Our laboratory customers open and fill screw-cap microtubes all day, and need two hands to do it because the tubes turn in their racks.
We want a bench rack that holds 50 of these tubes upright and stops them turning.

1. Volume: 20,000 racks a year.
2. Tube: self-standing, 2 ml, body 10.5 mm across, 45 mm long, cap 13 mm across, 1.7 g empty. Its collar is 12.7 mm across, 32 to 36 mm above the foot, with 36 ridges 0.7 mm deep. The open skirt at the foot has an 8.7 mm bore and six inner ribs, 0.6 mm thick.
3. Two fields of 5 x 5, as on the customers' record sheets, with at least 8 mm between caps.
4. One hand opens and closes a cap, pressing down with 10 N, with the rack free on the bench. Opening takes up to 0.15 N m, closing 0.3 N m. The tube may turn 15 degrees at most.
5. A tube goes in and out with no more than 2 N.
6. Rack no larger than 330 x 130 x 45 mm, and no heavier than 300 g.
7. It serves from -20 to 60 °C, in refrigerators and water baths, and is wiped with 70% ethanol. Empty, it must sink.
8. Lifted from the bath, it leaves no tube standing in water.
9. It gives no more than 1.5 mm under 10 N on any tube or 20 N on the middle of either field. Nothing comes off at a pull of 30 N.
10. Gloved fingers 16 mm thick can lift it by its ends.
11. Each end takes a flat label of 50 x 6 mm.
12. The pellet in each tube can be checked from below.
13. Empty racks stack, and shift no more than 1 mm either way from centre.

The maker is a plastics products firm with moulding, machining and a toolroom, and regular suppliers of sheet metal, rubber, extrusions, printed parts and fasteners.

**Design reasoning**

**Torque without grip**

The hard need is to hold a tube against 0.3 N m and still let it go at 2 N. A rubber grip on the 10.5 mm body fails: it needs 0.3 N m / 5.25 mm = 57 N of friction, and then resists lifting with about the same force. The lock has to act round the tube and leave it free upward.

The ridged collar allows that. Each hole has 36 pointed teeth, 13 mm across at the roots and 11.5 mm at the tips, so the body passes with 1 mm to spare and the collar meshes. Above their full-depth part the teeth run out at 16 degrees. Their points turn a descending collar into line, by 5 degrees at most. Closing puts 0.3 N m / 6 mm = 50 N on the teeth. If only six carry it, each takes 8 N on about 1.3 mm2 of root beside the collar, or 6 MPa, which is little for acetal.

Six small tabs in the floor of each well stand inside the skirt and catch its ribs as a second lock.

**The tube sets the levels**

The foot stands 3 mm above the bench, so the collar's underside is at 35 mm. The teeth have full depth from 33.7 to 35.2 mm and run out above that. Where the skirt's ribs miss the tabs, the foot reaches its floor with the collar in mesh.

The well has an 11.4 mm bore and a funnel 13.9 mm across at the mouth, which catches a foot 1.7 mm off centre.

**An open frame, not a block**

A solid block is the simplest rack. At the closest pitch allowed, 21 mm, it measures about 204 x 99 x 30 mm. Less 50 bores of 13 mm that leaves 407 cm3, or 574 g in acetal, nearly twice the limit. Polypropylene is lighter, but floats.

So the tubes are held only at collar and foot, by two thin tiers in an open frame. Rows are 22 mm apart and columns 24 mm, which leaves 9 and 11 mm between caps. The 24 mm also leaves 8.8 mm between the hole collars where the fields meet, room for a crossbar 6.6 mm wide at its ledge.

**Two plates to a tier**

One plate could span both fields, with its end holes 216 mm apart. A scatter of 0.2% in moulding shrinkage then moves them by 0.43 mm. A plate for each field has 96 mm between end holes and moves 0.19 mm. One tool with 25 pins serves both fields, as the second plate is the first turned round.

The hole plate is 2 mm thick, with ribs 6 mm deep between columns and 3.5 mm between rows. It lies on a ledge in the frame, and four hooks snap under the long rails.

**A clear floor that carries the rack**

The lower rim hides the tubes' feet from the side, so the well plate is clear polycarbonate and no frame member passes under a well. It goes in from below against a lip and snaps behind ten catches. On the bench the frame's weight presses the lip onto the plate, and the plate stands on its own four feet: two at the outer corners and two rings under the inner corner wells. The catches work only when the rack is lifted. Four of them stand beside the plate's corners: with the other six alone, I estimate that the corners sag 2 to 4 mm off the lip when the rack is held by its handles and two opposite corner tubes are pressed. These four stand out 0.8 mm, not 1 mm, as the frame gives less there.

In a stack, the corner feet drop 1 mm into notches in the hole plates below, and the ring feet enter holes by 2.4 mm.

**Ends for fingers and labels**

Each end has a handle 5.2 mm thick with a thumb dish. A bowed cap covers the channel in the end bar and carries the label panel, and its tongue laps 1.25 mm over the plate's end. Three hooks hold it under the end bar.

**Materials and moulds**

Frame, hole plates and caps are acetal: springy enough for snaps, slippery for the tubes, and 1.41 g/cm3. Polycarbonate is 1.20 g/cm3. Screws would add metal in a bath, and acetal takes glue poorly, so every join is a snap. Every snap has 0.25 mm of end play, so nothing stays bent to creep, or to craze under ethanol.

A million toothed holes a year call for injection moulding, with the teeth spark-eroded into the pins. The frame's tool parts at the shoulder, its widest line, and has a slide for each of four windows. Slots above the catches let the upper half of the tool shape their square backs. The hole plate needs a slide for the barbs on each side, the cap one slide, and the well plate none. The only bought parts will be the rubber soles that the feet still lack.

**Assembly**

The mouldings settle for a day. Both well plates are pressed in from below, bowed end outward. The hole plates go in from above, then the caps, whose tongues trap the plate ends. A gauge tube is tried in the holes, and the rack is checked for rocking on its eight feet.

**Check against the brief**

The model below still lacks the changes named under 4 and 8, and in the hand it still counts as missing 9; it can't be released until all three, and the depth of the baths under 7, are settled.

1. Volume: met. Seven mouldings a rack make 140,000 shots a year, about 1,750 machine hours at 45 s each.
2. Tube: met for the tube described. A smooth collar would turn.
3. Fields and spacing: met, with 9 mm between caps at the closest.
4. One-handed use: missed in part. The tube itself is held within one tooth pitch, 10 degrees. The free rack can turn, because its feet are bare plastic. With 10 N on the cap I estimate that the bench holds 0.15 to 0.27 N m at most places, but only 0.07 at the four over the ring feet, where the press acts close to the tube's axis. Elsewhere opening isn't shown to be covered, as the low end of that estimate has nothing to spare over the 0.15 N m needed; over the ring feet, and for tight closing anywhere, a hand must steady the frame. The feet need bought rubber soles that grip at least 2.5 times as well (2.5 x 0.15 = 0.38 N m, a quarter to spare), and the inner ones must move well away from any tube's axis. Where to has to be worked out with stiffness and stacking; the outer ones, only 8.5 mm2 at the tip, must grow until a sole stays on at 30 N, and the hold is then to be tested. In half of the 36 tooth positions the skirt's ribs land on the tabs. The tube then stands up to 1.4 mm high with its collar only about 0.26 mm deep in the teeth, and its hold there is to be tested.
5. Tube in and out: to be tested. Only weight and light rubbing act.
6. Size and mass: met, at 293 x 115 x 39 mm and about 220 g.
7. Environment: met for temperature, as both plastics bear -20 to 60 °C; polycarbonate's life in hot water and ethanol is to be tested. The rack sinks, since both are denser than water. Tubes are held down only by weight: one with 0.5 ml weighs 2.2 g and floats once 25 mm deep (2.2 cm3 / 0.87 cm2). That stays open: the buyer has yet to say how deep the tubes stand in the baths, and if it is deeper than this, the rack needs a hold-down over the caps, which isn't in the model.
8. Draining: missed in clean water. Each well has a 3 mm drain, but surface tension can hold 10 mm of clean water over such a hole (4 x 0.072 / 0.003 = 96 Pa), and well and floor are only 6.2 mm deep together, so a tap may be needed. Each well must be opened through floor and wall, leaving narrow pads under the foot; the gaps have to be tried in clean water with tubes in place, as the 0.45 mm round each foot holds water too, and may cost the tabs and some stiffness. The thumb dishes, and the plate between the well rims, empty fully only when the rack is tipped.
9. Stiffness and pull: to be tested on the bench, where I estimate 1 mm under either load; in the hand I still count it as missed. There a corner tube presses about 9 mm from the nearer of two catches 48 mm apart. A strip of the well plate 20 mm wide bends 0.3 mm between them (10 x 9² x 39² / (3 x 2300 x 13 x 48)), the tube's overhang adds about 0.1 and the play of the snap 0.25, or some 0.7 mm off the lip. The frame's own bending between the handles comes on top and has to be worked out. Pressing the plate in past the corner catches must be tried, and the 30 N pull is also to be tested.
10. Fingers: met, with 19 mm of height at the tightest place, below the cap's middle hook.
11. Label: met for size. The panel lies between radii of 148.5 and 157.2 mm, and the corners of a 50 x 6 mm label reach 156.5. How well a label sticks to acetal is to be tested.
12. Pellet: to be tested. No frame member lies under a well, but four wells are seen through the 7 mm bores of the ring feet, and all through the drained floor.
13. Stacking: to be worked out again once the feet are changed as under 4. As modelled, a rack shifts about 0.7 mm either way, from the plays of the well plate (0.18), the hole plate (0.25) and the ring feet (0.27).

design.py (build123d, millimetres) builds the pieces and their assembly, and ends with product, the parts list, where each made piece names the folder of its shop programs. Its other words: bodies: what moves as one, the first standing still; joins: how the copies of a body hold; joints: a tree, each at 0 in the pose drawn; loose: taken away before the rest moves; order: each copy with the way it comes from, and how far; show: about six seconds of the product at work; comes_out: pulls right out; tube: a soft hose that may be pinched shut; prop: only held or worked on; carries: the load of its use; yearly: how many are made in a year; spec: the ratings, loads, sizes and flows of such a product.

FILE: design.py
"""Two-tier rack for 50 screw-cap microtubes: seven mouldings that snap together."""
from math import cos, pi, radians, sin, tan

from build123d import *

LENGTH, WIDTH, HEIGHT = 293, 115, 39
PITCH_X, PITCH_Y, ROWS = 24, 22, 5
FIELD_X = ROWS * PITCH_X / 2  # middle hole of each field
BOW_X = 278  # centre of the arcs of end bars, plate ends and caps
PLAY, PLATE_T, ROOT_R, EDGE_R = 0.25, 2, 0.5, 0.5
DRAFT, SLIDE_DRAFT, SHUT_OFF = 1, 0.6, 3
SLIDE_LEAN = tan(radians(SLIDE_DRAFT))

# Frame: levels, from the bench up
BASE_Z, LIP_Z, SILL_Z, KERB_Z, KNEE_Z = 3, 7, 9.5, 10.2, 20
RAIL_Z, SHOULDER_Z, LEDGE_Z, TOP_Z = 31.3, 34.5, 34.7, 36.5
BASE_X, BASE_Y, SHOULDER_X, RAIL_BEVEL, CORNER_R = 128.7, 55.3, 139, 1.2, 1
POST_X, POST_FOOT_X, POST_Y, ARCH_R = 129.2, 125.1, 43, 157.5
HANDLE_R, HANDLE_Y, HANDLE_SLOPE = 130, 45.7, 15
DISH_X, DISH_Y, DISH_W, DISH_TIP_W = 138.6, 43, 6.6, 0.5
# Frame: openings of a bay, as (from the rack's middle, half width, bow radius, corner radius)
SEAT = (2, 54, 160, 2.5)
LEDGE = (3.3, 52.7, 160.8, 1.5)
LIP = (4.5, 51.5, 162.5, 0.5)
SOCKET = (3.6, 53.6, 160.5, 2.5)
LIP_GAP_L, LIP_GAP_W = 6, 3.2
PILLAR_Y, PILLAR_D, PILLAR_TOP_D, WEB_T, WEB_DROP = 26, 4.8, 3.7, 3.4, 0.3
PAD_L, PAD_W = 6, 2.6
GAP_Y, GAP_W, GAP_SLOPE = 22.5, 5.2, 2.1  # between the pillars, at the base
DRAIN_Y, DRAIN_L, DRAIN_W = 38.5, 15, 4.4
CATCH_X, CATCH_L, SLOT_W = 63, 16, 1.15
CATCH_BARB = 1
CORNER_CATCHES_X, CORNER_CATCH_L, CORNER_BARB = (20, 106), 8, 0.8  # beside the plate's corners; lower, as the frame gives less there
CROSS_CATCH_Y, CROSS_CATCH_L = 7, 8  # near the middle of the crossbar's thin walls, where they give
END_CATCH_ANGLE, END_CATCH_L = 5, 10  # about the bow's centre, either side of the end bar's middle, where it gives
REBATE_H = 0.6  # lets the base sink between the caps of the rack below
CHANNEL_IN_R, CHANNEL_OUT_R, CHANNEL_Z = 158, 148.4, 33.5
POCKET_X, POCKET_Y, POCKET_L, POCKET_W = 131, 51.5, 6, 8
POCKET_Z, POCKET_END_L, POCKET_END_W = 21.5, 2, 6.5
WEEP_W, WEEP_END_W, WEEP_L = 3, 1.5, 9.2
HEEL_CORE_X, HEEL_CORE_Y, HEEL_CORE_W, HEEL_CORE_L = 126.8, 46, 1.6, 4

# Snaps
PLATE_BARB, CAP_BARB, SNAP_PLAY = 1, 0.8, 0.25  # how far the barbs stand out, and the end play of every snap
HOOK_T, HOOK_W, HOOK_LAND, HOOK_NOSE, HOOK_TIP_R, HOOK_ROOM = 0.85, 6, 0.4, 1.8, 0.3, 2.5
CAP_HOOKS = ((128, -38), (122.6, 0), (128, 38))  # beside the posts and beyond the fingertips
PLATE_HOOKS_X, PLATE_HOOK_Y = (-31, 31), LEDGE[1] - 0.3
PLATE_HOOK_L = LEDGE_Z - RAIL_Z - (LEDGE[1] - PILLAR_Y) * SLIDE_LEAN + SNAP_PLAY

# Hole plate
HOLE_D, TEETH = 13, 36
TIP_D, TOOTH_W = 11.5, 1  # tube 2 hole, for the screw-cap kind
TOOTH_KNEE, TOOTH_LEAN, TOOTH_DRAFT = 0.5, 16, 1.5  # they run out above the knee, so a collar of 12 to 13 sinks until it meshes
SLEEVE_D, SLEEVE_H = 14.8, 1  # carries the hole on below the plate
COLLAR_D, COLLAR_TOP_D, COLLAR_H = 15.2, 14.6, 1.4
RIB_T, RIB_H, RIB_L, LONG_RIB_H, LONG_RIB_L = 1.3, 6, 102, 3.5, 111
NOTCH_X, NOTCH_STEP_X, NOTCH_H, NOTCH_STEP_H = 55, 62.5, 1, 1.2

# Well plate
WELL_PLATE_Z = LIP_Z - PLATE_T
WELL_D, WELL_MOUTH_D, WELL_RIM_D, WELL_RIM_H = 11.4, 13.9, 14.5, 1  # for the 10.5 foot of a screw-cap tube 1.5 or 2
WELL_DEPTH, FUNNEL_H, WELL_FLOOR, WELL_DRAIN_D = 5, 1.8, 1.2, 3
CUP_D, CUP_HEEL_R = 13.8, 1.8
TABS, TAB_R, TAB_L, TAB_T, TAB_H = 6, 3.2, 1.7, 1.2, 1.4  # they stand inside the tube's skirt
TAB_BEVEL, TAB_ROOT_R = 0.35, 0.2
FOOT_Y, FOOT_SIDE, FOOT_BEVEL = 52.5, 5.5, 0.4
RING_FEET = [(-2 * PITCH_X, side * 2 * PITCH_Y) for side in (1, -1)]  # under the inner corner wells
RING_D, RING_TIP_D, RING_BORE_D, RING_NOSE, RING_GAP = 12, 9.2, 7, 1.3, 2

# Handle cap
CAP_IN_R, CAP_OUT_R, CAP_SLOPE = 159, 146.7, 12
CAP_X, CAP_Z = BOW_X - CAP_IN_R, 37
BLOCK_H = CAP_Z - SHOULDER_Z
BLOCK_FLARE = BLOCK_H * tan(radians(CAP_SLOPE))
PANEL_MARGIN, PANEL_Y, PANEL_H = 1.8, 46.5, 0.3
TONGUE_R, TONGUE_W, TONGUE_H = 161.5, 28, 1.5
PEG_T, PEG_W, PEG_L, PEG_PLAY = 1.2, 3.5, 6.7, 0.05
CAP_HOOK_L = CAP_Z - RAIL_Z - (CAP_HOOKS[1][0] + LIP[2] - BOW_X) * SLIDE_LEAN + SNAP_PLAY

# Self-standing screw-cap tube 2, which the rack holds and which is no part of it
TUBE_D, TUBE_L, TUBE_WALL, SKIRT_H = 10.5, 45, 0.9, 3
SKIRT_RIBS, SKIRT_RIB_T, SKIRT_RIB_L = 6, 0.6, 1.2
RIDGES, RIDGE_D, RIDGE_H, RIDGE_Z, RIDGE_L = 36, 12.7, 0.7, 32, 4
THREAD_D, THREAD_PITCH, TURNS, LID_D, LID_TOP = 11, 3, 2, 13, 2
LID_BORE_H = TURNS * THREAD_PITCH
TUBE_AT, TUBE_LIFT = (FIELD_X + PITCH_X, 2 * PITCH_Y, LIP_Z + WELL_RIM_H - WELL_DEPTH), 40

FROM_LEFT, FROM_RIGHT = (Align.MIN, Align.CENTER), (Align.MAX, Align.CENTER)
STANDING = (Align.CENTER, Align.CENTER, Align.MIN)


def level(z, x=0, y=0):
    return Plane(origin=(x, y, z))


def places():
    return GridLocations(PITCH_X, PITCH_Y, ROWS, ROWS)


def symmetric(half):
    return half + [(-x, y) for x, y in reversed(half)]


def bay(inner, half, radius, corner, play=0):
    """Outline of a bay or its plate, about the middle hole."""
    with BuildSketch() as outline:
        with Locations((inner + play - FIELD_X, 0)):
            Rectangle(LENGTH / 2, 2 * (half - play), align=FROM_LEFT)
        with Locations((BOW_X - FIELD_X, 0)):
            Circle(radius + play, mode=Mode.SUBTRACT)
        fillet(outline.vertices(), corner)
    return outline.sketch


def bow(inner, outer, half, x=0):
    """A strip between two arcs about the bow's centre, measured from x."""
    with BuildSketch() as strip:
        with Locations((BOW_X - x, 0)):
            Circle(inner)
            Circle(outer, mode=Mode.SUBTRACT)
            Rectangle(BOW_X, 2 * half, align=FROM_RIGHT, mode=Mode.INTERSECT)
    return strip.sketch


def hook(length, barb):
    """Snap arm that hangs from z = 0, with its barb toward +x."""
    tip = -length - HOOK_NOSE
    with BuildPart() as arm:
        with BuildSketch(Plane.XZ) as profile:
            Polygon((0, 0), (-HOOK_T - 0.2, 0), (-HOOK_T, tip), (-0.2, tip),
                    (barb, -length - HOOK_LAND), (barb, -length), (0, -length), align=None)
            fillet(profile.vertices().group_by(Axis.Y)[0], HOOK_TIP_R)
        extrude(amount=HOOK_W / 2, both=True)
        draft(arm.faces().filter_by(Axis.Y), Plane.XY, -DRAFT)
    return arm.part


def roots(part, z=0):
    """Edges where ribs, hooks, feet or tabs leave the largest face at z."""
    face = part.faces().filter_by(Axis.Z).filter_by_position(Axis.Z, z - 0.1, z + 0.1).sort_by(SortBy.AREA)[-1]
    return [edge for root in face.inner_wires() if len(root.edges()) > 1 for edge in root.edges()]


def catches():
    """Place and length of the catches of one well plate, on the wall of its socket, with x toward the plate."""
    z = WELL_PLATE_Z - SNAP_PLAY
    rails = [(Location((CATCH_X, side * SOCKET[1], z), -side * 90), CATCH_L) for side in (1, -1)]
    crossbar = [(Location((SOCKET[0], side * CROSS_CATCH_Y, z)), CROSS_CATCH_L) for side in (1, -1)]
    end_bar = [(Location((BOW_X, 0, z), 180 + side * END_CATCH_ANGLE) * Pos(SOCKET[2] - 0.05), END_CATCH_L) for side in (1, -1)]
    return rails + crossbar + end_bar


def corner_catches():
    """Place and length of the lower catches beside the corners of one well plate."""
    z = WELL_PLATE_Z - SNAP_PLAY
    return [(Location((x, side * SOCKET[1], z), -side * 90), CORNER_CATCH_L) for x in CORNER_CATCHES_X for side in (1, -1)]


def catch(length, out=CATCH_BARB):
    # Ramp below and a square back above
    nose = WELL_PLATE_Z - SNAP_PLAY - BASE_Z - 0.05
    with BuildPart() as barb:
        with BuildSketch(Plane.XZ):
            Polygon((-PLAY, 0), (-PLAY, -nose), (-0.05, -nose), (out, -HOOK_LAND / 2), (out, 0), align=None)
        extrude(amount=length / 2 - 0.5, both=True)
    return barb.part


def side_window():
    """Opening of a long side, with the room between the crossbars as far as the pillar."""
    post_x = POST_X - (WIDTH / 2 - PILLAR_Y) * SLIDE_LEAN
    bar_x = LIP[0] + 2
    with BuildPart() as window:
        with BuildSketch(Plane.XZ.offset(-PILLAR_Y)) as profile:
            Polygon(*symmetric([(POST_FOOT_X, SILL_Z), (post_x, KNEE_Z), (post_x, RAIL_Z)]), align=None)
            fillet(profile.vertices(), ROOT_R)
        extrude(amount=-WIDTH / 2, taper=-SLIDE_DRAFT)
        with BuildSketch():
            Polygon(*symmetric([(bar_x - 1, PILLAR_Y), (bar_x, POST_Y - (SHOULDER_X - bar_x) * SLIDE_LEAN),
                                (SHOULDER_X, POST_Y), (SHOULDER_X, WIDTH)]), align=None)
        extrude(amount=HEIGHT, mode=Mode.INTERSECT)
    return window.part


def end_window():
    """Opening under a handle."""
    start = BOW_X - LIP[2]
    with BuildPart() as window:
        with BuildSketch(Plane.YZ.offset(start)):
            with Locations((0, (KERB_Z + RAIL_Z) / 2)):
                Rectangle(2 * (POST_Y - (SHOULDER_X - start) * SLIDE_LEAN), RAIL_Z - KERB_Z)
        extrude(amount=WIDTH / 2, taper=-SLIDE_DRAFT)
    return window.part


def room():
    """Space between the tiers, at one end."""
    with BuildPart() as space:
        with BuildSketch(level(SILL_Z, FIELD_X)):
            add(bay(-1, POST_Y + 1, LEDGE[2] + 0.1, ROOT_R))
        extrude(amount=RAIL_Z - SILL_Z)
    return space.part


def post_pockets():
    # Coring of two posts; a slot down to each floor drains it into the end window
    with BuildPart() as pockets:
        for z, x, length, width, weep, reach in ((TOP_Z, POCKET_X, POCKET_L, POCKET_W, WEEP_W, WEEP_L),
                                                 (POCKET_Z, POCKET_X + 0.25, POCKET_END_L, POCKET_END_W, WEEP_END_W, WEEP_L - 0.4)):
            with BuildSketch(level(z, x - 0.1, POCKET_Y)):
                Rectangle(length, width, align=FROM_LEFT)
                Rectangle(weep, reach, align=(Align.MIN, Align.MAX))
        loft()
        mirror(about=Plane.XZ)
    return pockets.part


def top_hollows():
    """All that is sunk into one end of the frame from above."""
    with BuildPart() as hollows:
        # Seat and ledge of the hole plate; the ledge is open over the catches and between the pillars
        with BuildSketch(level(LEDGE_Z, FIELD_X)):
            add(bay(*SEAT))
        extrude(amount=PLATE_T, taper=-DRAFT)
        with BuildSketch(level(LEDGE_Z, FIELD_X)):
            add(bay(*LEDGE))
            with Locations((CATCH_X - FIELD_X, 0)):
                Rectangle(CATCH_L + 1, 2 * SEAT[1])
            with Locations([(x - FIELD_X, 0) for x in CORNER_CATCHES_X]):
                Rectangle(CORNER_CATCH_L + 1, 2 * SEAT[1])
            with Locations((BOW_X - FIELD_X, 0)), PolarLocations(SEAT[2], 2, 180 - END_CATCH_ANGLE, 4 * END_CATCH_ANGLE):
                Rectangle(2, END_CATCH_L + 2, align=FROM_LEFT)
        extrude(amount=RAIL_Z - LEDGE_Z, taper=DRAFT)
        with BuildSketch(level(RAIL_Z)):
            Rectangle(PITCH_X, 2 * PILLAR_Y)
        extrude(amount=HEIGHT - RAIL_Z, taper=-DRAFT)
        # Channel under the cap, with the windows for its hooks
        with BuildSketch(level(CHANNEL_Z)):
            add(bow(CHANNEL_IN_R, CHANNEL_OUT_R, HANDLE_Y - 2))
        extrude(amount=HEIGHT - CHANNEL_Z, taper=-DRAFT)
        with BuildSketch(level(RAIL_Z)):
            with Locations([(x + PLAY, y) for x, y in CAP_HOOKS]):
                Rectangle(HOOK_ROOM, HOOK_W + 2 * PLAY, align=FROM_RIGHT)
        extrude(amount=CHANNEL_Z - RAIL_Z, taper=-DRAFT)
        add(post_pockets())
        # Thumb dish of the handle, a quarter as deep as it is wide
        for y, w in ((-DISH_Y, DISH_TIP_W), (0, DISH_W), (DISH_Y, DISH_TIP_W)):
            with BuildSketch(Plane.XZ.offset(y)):
                with Locations((DISH_X, TOP_Z + 0.75 * w)):
                    Circle(1.25 * w)
        loft()
        # Slots over the catches; the end bar's lip gets two as well
        for place, length in catches() + corner_catches():
            with BuildSketch(Plane(place)):
                with Locations((-0.05, 0)):
                    Rectangle(SLOT_W, length, align=FROM_LEFT)
            extrude(amount=KERB_Z - place.position.Z, taper=-SHUT_OFF)
    return hollows.part


def under_hollows():
    """All that is sunk into one end of the frame from below."""
    with BuildPart() as hollows:
        # Socket of the well plate, and the lip that it lies against
        with BuildSketch(level(BASE_Z, FIELD_X)):
            add(bay(*SOCKET))
        extrude(amount=LIP_Z - BASE_Z, taper=DRAFT)
        with BuildSketch(level(LIP_Z, FIELD_X)):
            add(bay(*LIP))
            with Locations((POST_FOOT_X - ROOT_R - FIELD_X, 0)), GridLocations(0, 2 * LIP[1] - LIP_GAP_W, 1, 2):
                Rectangle(LIP_GAP_L, LIP_GAP_W, align=FROM_RIGHT)
        extrude(amount=SILL_Z - LIP_Z, taper=DRAFT)
        # Arch of the end bar, and the drain in the crossbar
        with BuildSketch(level(BASE_Z)):
            add(bow(ARCH_R, HANDLE_R, POST_Y - 0.5))
            with Locations((0, DRAIN_Y)):
                Rectangle(DRAIN_W, DRAIN_L)
        extrude(amount=KERB_Z - BASE_Z, taper=DRAFT)
        # Rebate that clears the cap of the rack below, and coring of the posts' heels
        with BuildSketch(level(BASE_Z)):
            add(bow(CAP_IN_R + PLAY, HANDLE_R, WIDTH / 2))
        extrude(amount=REBATE_H, taper=CAP_SLOPE)
        with BuildSketch(level(BASE_Z, HEEL_CORE_X)):
            with GridLocations(0, 2 * HEEL_CORE_Y, 1, 2):
                Rectangle(HEEL_CORE_W, HEEL_CORE_L)
        extrude(amount=SILL_Z - BASE_Z - 0.5, taper=DRAFT)
        # Groove under the crossbar, open to both sockets at the drain
        with BuildSketch(level(BASE_Z)):
            Rectangle(DRAIN_W + 0.4, 2 * LIP[1])
            with Locations((0, DRAIN_Y)):
                Rectangle(2 * LIP[0], DRAIN_L + 1)
        extrude(amount=LIP_Z - BASE_Z, taper=DRAFT)
    return hollows.part


def pillar_gap():
    """Opening between the pillars, which goes on down through the lower crossbar."""
    with BuildPart() as gap:
        with BuildSketch(level(BASE_Z)):
            Rectangle(GAP_W, 2 * GAP_Y)
        extrude(amount=RAIL_Z - BASE_Z, taper=GAP_SLOPE)
    return gap.part


def make_frame():
    with BuildPart() as handle:
        with BuildSketch(level(SHOULDER_Z, LENGTH / 2)) as outline:
            Circle(HANDLE_R, align=FROM_RIGHT)
            Rectangle(LENGTH / 2 - CAP_X - 2, 2 * HANDLE_Y, align=FROM_RIGHT, mode=Mode.INTERSECT)
        extrude(amount=TOP_Z - SHOULDER_Z, taper=SHUT_OFF)
        fillet(handle.edges().group_by(Axis.Z)[-1].group_by(Axis.X)[-1], EDGE_R)
        extrude(outline.sketch, amount=RAIL_Z - SHOULDER_Z, taper=HANDLE_SLOPE)
    with BuildPart() as frame:
        # Tapered body up to the shoulder, bevelled rim above it
        with BuildSketch(level(BASE_Z)):
            Rectangle(2 * BASE_X, 2 * BASE_Y)
        with BuildSketch(level(SHOULDER_Z)):
            Rectangle(2 * SHOULDER_X, WIDTH)
        loft()
        fillet(frame.edges().group_by(Axis.Z)[1], CORNER_R)
        with BuildSketch(level(SHOULDER_Z)):
            Rectangle(2 * POST_X, WIDTH)
        with BuildSketch(level(TOP_Z)):
            Rectangle(2 * POST_X - 0.3, WIDTH - 2 * RAIL_BEVEL)
        loft()
        # Both ends alike
        with PolarLocations(0, 2):
            add(handle.part)
            for hollow in (room(), side_window(), end_window(), top_hollows(), under_hollows()):
                add(hollow, mode=Mode.SUBTRACT)
            add([place * catch(length) for place, length in catches()])
            add([place * catch(length, CORNER_BARB) for place, length in corner_catches()])
        # Two pillars between the crossbars, the bridge that joins them, and the sprue's pad
        with BuildSketch(level(SILL_Z)):
            Rectangle(WEB_T, 2 * PILLAR_Y)
        extrude(amount=TOP_Z - WEB_DROP - SILL_Z, taper=SLIDE_DRAFT)
        with Locations((0, 0, LIP_Z + 1)), PolarLocations(PILLAR_Y, 2, start_angle=90):
            Cone(PILLAR_D / 2, PILLAR_TOP_D / 2, TOP_Z - LIP_Z - 1, rotation=(0, 0, 180), align=STANDING)
        add(pillar_gap(), mode=Mode.SUBTRACT)
        with BuildSketch(level(TOP_Z - WEB_DROP)):
            SlotOverall(PAD_L, PAD_W, rotation=90)
        extrude(amount=WEB_DROP)
    return frame.part


def notches():
    """The outer corners of a hole plate, beyond a diagonal."""
    with BuildSketch() as corners:
        Polygon((NOTCH_X, SEAT[1]), (NOTCH_X + PITCH_X / 2, SEAT[1] - PITCH_X / 2), (NOTCH_X + PITCH_X, SEAT[1]), align=None)
        mirror(about=Plane.XZ)
    return corners.sketch


def make_hole_plate():
    top = PLATE_T + COLLAR_H
    with BuildPart() as collar:
        with BuildSketch(Plane.XZ) as section:
            Polygon((0, -SLEEVE_H), (SLEEVE_D / 2 - 0.1, -SLEEVE_H), (SLEEVE_D / 2, 0), (COLLAR_D / 2 + 1, 0), (COLLAR_D / 2 + 1, PLATE_T),
                    (COLLAR_D / 2, PLATE_T), (COLLAR_TOP_D / 2, top), (0, top), align=None)
            fillet(section.vertices().filter_by_position(Axis.X, HOLE_D / 2, COLLAR_D / 2).filter_by_position(Axis.Y, PLATE_T, top), ROOT_R)
        revolve(axis=Axis.Z)
    with BuildPart() as tooth:
        with BuildSketch(level(TOOTH_KNEE)) as vee:
            Polygon((TIP_D / 2, 0), (HOLE_D / 2 + 0.1, -TOOTH_W / 2), (HOLE_D / 2 + 0.1, TOOTH_W / 2), align=None)
        extrude(amount=top + 1, dir=(tan(radians(TOOTH_LEAN)), 0, 1))
        extrude(vee.sketch, amount=-SLEEVE_H - 1, dir=(tan(radians(TOOTH_DRAFT)), 0, 1))
    with BuildPart() as toothed_hole:
        with Locations((0, 0, -SLEEVE_H)):
            Cone(HOLE_D / 2 - 0.02, HOLE_D / 2 + 0.06, SLEEVE_H + top, align=STANDING)
        with PolarLocations(0, TEETH, start_angle=180 / TEETH):
            add(tooth.part, mode=Mode.SUBTRACT)
    with BuildPart() as plate:
        with BuildSketch():
            add(bay(*SEAT, PLAY))
        extrude(amount=PLATE_T, taper=DRAFT)
        # Stepped notches for the feet of the rack above
        with BuildSketch(level(PLATE_T)):
            add(notches())
        extrude(amount=-NOTCH_H, taper=SHUT_OFF, mode=Mode.SUBTRACT)
        with BuildSketch(level(PLATE_T)):
            add(notches())
            with Locations((NOTCH_STEP_X, 0)):
                Rectangle(PITCH_X, WIDTH, align=FROM_LEFT, mode=Mode.INTERSECT)
        extrude(amount=-NOTCH_STEP_H, taper=SHUT_OFF, mode=Mode.SUBTRACT)
        # Deep ribs between the columns and low ones between the rows
        with BuildSketch():
            with GridLocations(PITCH_X, 0, ROWS - 1, 1):
                SlotOverall(RIB_L, RIB_T, rotation=90)
        extrude(amount=-RIB_H, taper=DRAFT)
        with BuildSketch():
            with GridLocations(0, PITCH_Y, 1, ROWS - 1):
                SlotOverall(LONG_RIB_L, RIB_T)
        extrude(amount=-LONG_RIB_H, taper=DRAFT)
        # Hooks under the rails
        with Locations([Location((x, side * PLATE_HOOK_Y, 0), side * 90) for x in PLATE_HOOKS_X for side in (1, -1)]):
            add(hook(PLATE_HOOK_L, PLATE_BARB))
        cells = plate.faces().filter_by(Axis.Z).filter_by_position(Axis.Z, -0.1, 0.1).sort_by(SortBy.AREA)[:-1]
        fillet(roots(plate.part) + cells.edges(), ROOT_R)
        with places():
            add(collar.part)
            add(toothed_hole.part, mode=Mode.SUBTRACT)
    return plate.part


def well_hollow():
    """Inside of a well: funnel, bore and drain, round the tabs that lock a tube's foot."""
    top = PLATE_T + WELL_RIM_H
    floor, r, drain = top - WELL_DEPTH, WELL_D / 2, WELL_DRAIN_D / 2
    with BuildPart() as tab:
        with BuildSketch(level(floor)):
            Rectangle(TAB_L, TAB_T)
        extrude(amount=TAB_H, taper=SHUT_OFF)
        chamfer(tab.edges().group_by(Axis.Z)[-1], TAB_BEVEL)
    with BuildPart() as hollow:
        with BuildSketch(Plane.XZ) as section:
            Polygon((0, floor - WELL_FLOOR), (drain, floor - WELL_FLOOR), (drain + 0.2, floor), (r - 0.1, floor),
                    (r, top - FUNNEL_H), (WELL_MOUTH_D / 2, top), (0, top), align=None)
            fillet(section.vertices().sort_by_distance((r, floor))[0], 0.3)
        revolve(axis=Axis.Z)
        with PolarLocations(TAB_R, TABS, start_angle=180 / TABS):
            add(tab.part, mode=Mode.SUBTRACT)
        fillet(roots(hollow.part, floor), TAB_ROOT_R)
    return hollow.part


def ring_foot():
    """Foot under a well, which carries the middle of the rack."""
    # In a stack its nose finds a hole of the rack below and its shoulder lies on the collar; the gap lets the well drain
    bench, shoulder = -WELL_PLATE_Z, NOTCH_H + COLLAR_H - WELL_PLATE_Z
    under = PLATE_T + WELL_RIM_H - WELL_DEPTH - WELL_FLOOR
    bore, r = RING_BORE_D / 2, RING_D / 2
    with BuildPart() as foot:
        with BuildSketch(Plane.XZ):
            Polygon((bore + 0.1, bench), (RING_TIP_D / 2, bench), (r, bench + RING_NOSE), (r + 0.2, shoulder), (COLLAR_TOP_D / 2, shoulder),
                    (COLLAR_D / 2, 0), (0, 0), (0, under), (bore, under), align=None)
        revolve(axis=Axis.Z)
        with BuildSketch(level(bench)):
            Rectangle(COLLAR_D, RING_GAP)
        extrude(amount=under - bench, taper=SHUT_OFF, mode=Mode.SUBTRACT)
    return foot.part


def make_well_plate():
    top, r, rim = PLATE_T + WELL_RIM_H, CUP_D / 2, WELL_RIM_D / 2
    bottom = top - WELL_DEPTH - WELL_FLOOR
    with BuildPart() as cup:
        with BuildSketch(Plane.XZ) as section:
            Polygon((0, bottom), (r - 0.2, bottom), (r, 0), (r + 1, 0), (r + 1, PLATE_T), (rim, PLATE_T), (rim - 0.05, top), (0, top), align=None)
            fillet(section.vertices().sort_by_distance((r, 0))[0], ROOT_R)
            fillet(section.vertices().sort_by_distance((r, bottom))[0], CUP_HEEL_R)  # dips into the hole below in a stack
        revolve(axis=Axis.Z)
    with BuildPart() as plate:
        with BuildSketch(level(PLATE_T)):
            add(bay(*SOCKET, PLAY))
        extrude(amount=-PLATE_T, taper=DRAFT)
        # Corner feet, which drop into the notches of the rack below
        x = NOTCH_X + SEAT[1] - FOOT_Y + 1.5 * PLAY
        with BuildSketch(level(-WELL_PLATE_Z)) as feet:
            Polygon((x, FOOT_Y), (x + FOOT_SIDE, FOOT_Y - FOOT_SIDE), (x + FOOT_SIDE, FOOT_Y), align=None)
            fillet(feet.vertices(), EDGE_R)
            mirror(about=Plane.XZ)
        extrude(amount=WELL_PLATE_Z, dir=(0, 0, 1), taper=-DRAFT)
        chamfer(plate.edges().group_by(Axis.Z)[0], FOOT_BEVEL)
        fillet(roots(plate.part), ROOT_R)
        with Locations(RING_FEET):
            add(ring_foot())
        with places():
            add(cup.part)
            add(well_hollow(), mode=Mode.SUBTRACT)
    return plate.part


def end_blocks(beyond=0):
    """The cap's blocks over the posts; beyond carries their outer sides further out."""
    with BuildPart() as blocks:
        for z, outer, inner in ((0, beyond - BLOCK_FLARE, PLAY - 0.15), (-BLOCK_H, beyond, PLAY)):
            with BuildSketch(level(z, POST_X + inner - CAP_X, HANDLE_Y + inner)):
                Rectangle(SHOULDER_X + outer - POST_X - inner, WIDTH / 2 + outer - HANDLE_Y - inner, align=Align.MIN)
        loft()
        mirror(about=Plane.XZ)
    return blocks.part


def block_hollows():
    # Coring of the cap's end blocks
    with BuildPart() as hollows:
        with BuildSketch(level(-BLOCK_H, POCKET_X + PLAY - CAP_X)):
            with GridLocations(0, 2 * POCKET_Y, 1, 2):
                Rectangle(POCKET_L - PLAY, POCKET_W, align=FROM_LEFT)
        extrude(amount=BLOCK_H, taper=SHUT_OFF)
    return hollows.part


def make_handle_cap():
    thick = HEIGHT - CAP_Z
    with BuildPart() as cap:
        # Bowed strip on two end blocks
        with BuildSketch() as strip:
            add(bow(CAP_IN_R, CAP_OUT_R, WIDTH / 2 - BLOCK_FLARE, CAP_X))
            Rectangle(2 * (SHOULDER_X - CAP_X - BLOCK_FLARE), WIDTH, mode=Mode.INTERSECT)
            fillet(strip.vertices().group_by(Axis.X)[0], CORNER_R + EDGE_R)
        extrude(amount=thick, taper=CAP_SLOPE)
        add(end_blocks())
        fillet(cap.edges().filter_by_position(Axis.X, SHOULDER_X - CAP_X - 1, LENGTH).filter_by(
            lambda edge: abs(edge.center().Y) > WIDTH / 2 - 1), CORNER_R)
        fillet(cap.edges().group_by(Axis.Z)[-1], EDGE_R)
        # Sunk panel for a label
        with BuildSketch(level(thick)):
            add(bow(CAP_IN_R - PANEL_MARGIN, CAP_OUT_R + PANEL_MARGIN, PANEL_Y, CAP_X))
        extrude(amount=-PANEL_H, taper=CAP_SLOPE, mode=Mode.SUBTRACT)
        # Tongue that lies over the hole plate
        with BuildSketch():
            add(bow(TONGUE_R, CAP_IN_R - 1, TONGUE_W / 2, CAP_X))
        extrude(amount=TONGUE_H, taper=SHUT_OFF)
        # Pegs that guide it into the posts, and hooks under the end bar
        add(block_hollows(), mode=Mode.SUBTRACT)
        with BuildSketch(level(0, POCKET_X - CAP_X + PEG_PLAY)):
            with GridLocations(0, 2 * POCKET_Y, 1, 2):
                Rectangle(PEG_W, PEG_T, align=FROM_LEFT)
        extrude(amount=-PEG_L, taper=DRAFT)
        with Locations([(x - CAP_X, y) for x, y in CAP_HOOKS]):
            add(hook(CAP_HOOK_L, CAP_BARB))
        fillet(roots(cap.part), ROOT_R)
    return cap.part


def make_microtube():
    bore = TUBE_D / 2 - TUBE_WALL
    with BuildPart() as tube:
        Cylinder(TUBE_D / 2, RIDGE_Z, align=STANDING)
        with BuildSketch(level(RIDGE_Z)):
            radii = [RIDGE_D / 2, RIDGE_D / 2 - RIDGE_H] * RIDGES
            Polygon(*[(r * cos(k * pi / RIDGES), r * sin(k * pi / RIDGES)) for k, r in enumerate(radii)], align=None)
        extrude(amount=RIDGE_L)
        with Locations((0, 0, RIDGE_Z)):
            Cylinder(THREAD_D / 2, TUBE_L - RIDGE_Z, align=STANDING)
        with BuildSketch(Plane.XZ):
            Polygon((0, SKIRT_H), (bore, 2.5 * SKIRT_H), (bore, TUBE_L), (0, TUBE_L), align=None)
            Polygon((0, 0), (bore, 0), (bore, 2 * SKIRT_H), (0, SKIRT_H / 2), align=None)
        revolve(axis=Axis.Z, mode=Mode.SUBTRACT)
        with PolarLocations(bore + 0.1, SKIRT_RIBS):
            Box(SKIRT_RIB_L, SKIRT_RIB_T, 2 * SKIRT_H, align=(Align.MAX, Align.CENTER, Align.MIN))
    return tube.part


def make_screw_cap():
    with BuildPart() as lid:
        with Locations((0, 0, -LID_BORE_H)):
            Cylinder(LID_D / 2, LID_BORE_H + LID_TOP, align=STANDING)
            fillet(lid.edges().sort_by(Axis.Z)[-1], EDGE_R)
            Cylinder(THREAD_D / 2, LID_BORE_H, align=STANDING, mode=Mode.SUBTRACT)
    return lid.part


MOUTH = (TUBE_AT[0], TUBE_AT[1], TUBE_AT[2] + TUBE_L)
UNSCREWED = 360 * TURNS
ON_CAP = {"grip": "Screw cap-1", "at": (MOUTH[0] + LID_D / 2, MOUTH[1], MOUTH[2] - 2), "hold": "Frame-1"}
ON_HANDLE = {"grip": "Frame-1", "at": (DISH_X, 0, TOP_Z - DISH_W / 2), "by": ["weight"], "source": "worked"}
LOCKS = [["Microtube-1", "Hole plate-1"], ["Microtube-1", "Well plate-1"]]
THREAD = [["Screw cap-1", "Microtube-1"]]

product = {
    "name": "Two-tier microtube rack, 50 places",
    "yearly": 20000,
    "pieces": {
        "Frame": {"folder": "frame", "material": "acetal (POM)", "finish": "#ee8fd6 plastic"},
        "Hole plate": {"folder": "hole_plate", "material": "acetal (POM)", "finish": "#d5dde2 plastic"},
        "Well plate": {"folder": "well_plate", "material": "PC", "finish": "clear"},
        "Handle cap": {"folder": "handle_cap", "material": "acetal (POM)", "finish": "#d5dde2 plastic"},
        "Microtube": {"bought": "self-standing screw-cap microtube 2 ml", "material": "PP", "finish": "clear", "grams": 1.3, "prop": True,
                      "threads": [{"male": True, "d": THREAD_D, "pitch": THREAD_PITCH, "from": [0, 0, TUBE_L], "to": [0, 0, TUBE_L - LID_BORE_H]}]},
        "Screw cap": {"bought": "microtube screw cap", "material": "PP", "finish": "clear", "grams": 0.4, "prop": True,
                      "threads": [{"male": False, "d": THREAD_D, "pitch": THREAD_PITCH, "from": [0, 0, -LID_BORE_H], "to": [0, 0, 0]}]},
    },
    "bodies": {"rack": ["Frame-1"], "tube": ["Microtube-1"], "lid": ["Screw cap-1"]},
    "joins": [[f"{piece}-{n}", "Frame-1", "snap"] for piece in ("Well plate", "Hole plate", "Handle cap") for n in (1, 2)],
    "joints": [
        # On its way down the pointed teeth also turn the tube into line, by 5 degrees at most
        {"name": "tube", "type": "slide", "on": "rack", "moves": "tube", "at": TUBE_AT, "axis": [0, 0, 1], "range": [0, TUBE_LIFT], "loose": True},
        {"name": "cap", "type": "screw", "on": "tube", "moves": "lid", "at": MOUTH, "axis": [0, 0, 1], "pitch": THREAD_PITCH,
         "range": [0, UNSCREWED], "comes_out": True},
    ],
    "order": [
        {"put": ["Frame-1"]},
        {"put": ["Well plate-1", "Well plate-2"], "from": [0, 0, -1], "travel": 10},
        {"put": ["Hole plate-1", "Hole plate-2"], "from": [0, 0, 1], "travel": 12},
        {"put": ["Handle cap-1", "Handle cap-2"], "from": [0, 0, 1], "travel": 12},
        {"put": ["Microtube-1"], "from": [0, 0, 1], "travel": TUBE_LIFT},
        {"put": ["Screw cap-1"], "from": [0, 0, 1], "travel": 8},
    ],
    "show": [{"move": {"tube": TUBE_LIFT}, "seconds": 1.5}, {"move": {"tube": 0}, "seconds": 1.5},
             {"move": {"cap": UNSCREWED}, "seconds": 1.5}, {"move": {"cap": 0}, "seconds": 1.5}],
    # A hand that presses on a tube, or leans on a plate
    "carries": [{"on": ["Well plate-1"], "newtons": 10}, {"on": ["Hole plate-2"], "newtons": 20}],
    "spec": {
        "size": [LENGTH, WIDTH, HEIGHT], "grams": 220,  # without the tube
        "mates": [["Hole plate-1", "tube 2 hole"]],
        "wetted": ["Microtube-1", "Screw cap-1"], "meets": ["water", "ethanol"],
        # What acetal bears in general
        "range_c": [-40, 90], "celsius": [-40, 90], "drop_mm": 900,
        "loads": [{"joint": "cap", "newton_metres": 0.4}],
        "acts": [
            {"act": "lift", "mate": "bench", **ON_HANDLE, "curve": [[0, 0], [1, 2.2], [100, 2.2]]},
            {"act": "tube into hole", "joint": "tube", "from": TUBE_LIFT, "to": 0, **ON_CAP, "by": LOCKS,
             "curve": [[TUBE_LIFT, -0.02], [0.1, -0.02], [0, 0]], "source": "worked"},
            {"act": "screw cap open", "joint": "cap", "from": 0, "to": UNSCREWED, **ON_CAP, "by": THREAD,
             "curve": [[0, 0], [3, 150], [40, 10], [UNSCREWED, 3]], "source": "peak and turns: context notes, Handling 4; the rest guessed"},
            {"act": "screw cap close", "joint": "cap", "from": UNSCREWED, "to": 0, **ON_CAP, "by": THREAD,
             "curve": [[UNSCREWED, 3], [40, 10], [0, 300]], "source": "peak: twice the opening torque; the rest guessed"},
            {"act": "tube from hole", "joint": "tube", "from": 0, "to": TUBE_LIFT, **ON_CAP, "by": LOCKS,
             "curve": [[0, 0], [0.1, 0.02], [TUBE_LIFT, 0.02]], "source": "worked"},
            {"act": "stack on a rack", "mate": "microtube rack", **ON_HANDLE, "curve": [[0, -2.2], [40, -2.2], [41, 0]]},
        ],
    },
}

if __name__ == "__main__":
    hole_plate, well_plate, handle_cap = make_hole_plate(), make_well_plate(), make_handle_cap()
    ends = [Rot(0, 0, 0), Rot(0, 0, 180)]
    assembly = Compound(children=[
        Location() * make_frame(),  # Frame-1
        *[end * Pos(FIELD_X, 0, WELL_PLATE_Z) * well_plate for end in ends],  # Well plate
        *[end * Pos(FIELD_X, 0, LEDGE_Z) * hole_plate for end in ends],  # Hole plate
        *[end * Pos(CAP_X, 0, CAP_Z) * handle_cap for end in ends],  # Handle cap
        Location(TUBE_AT) * make_microtube(),  # Microtube-1
        Location(MOUTH) * make_screw_cap(),  # Screw cap-1
    ])
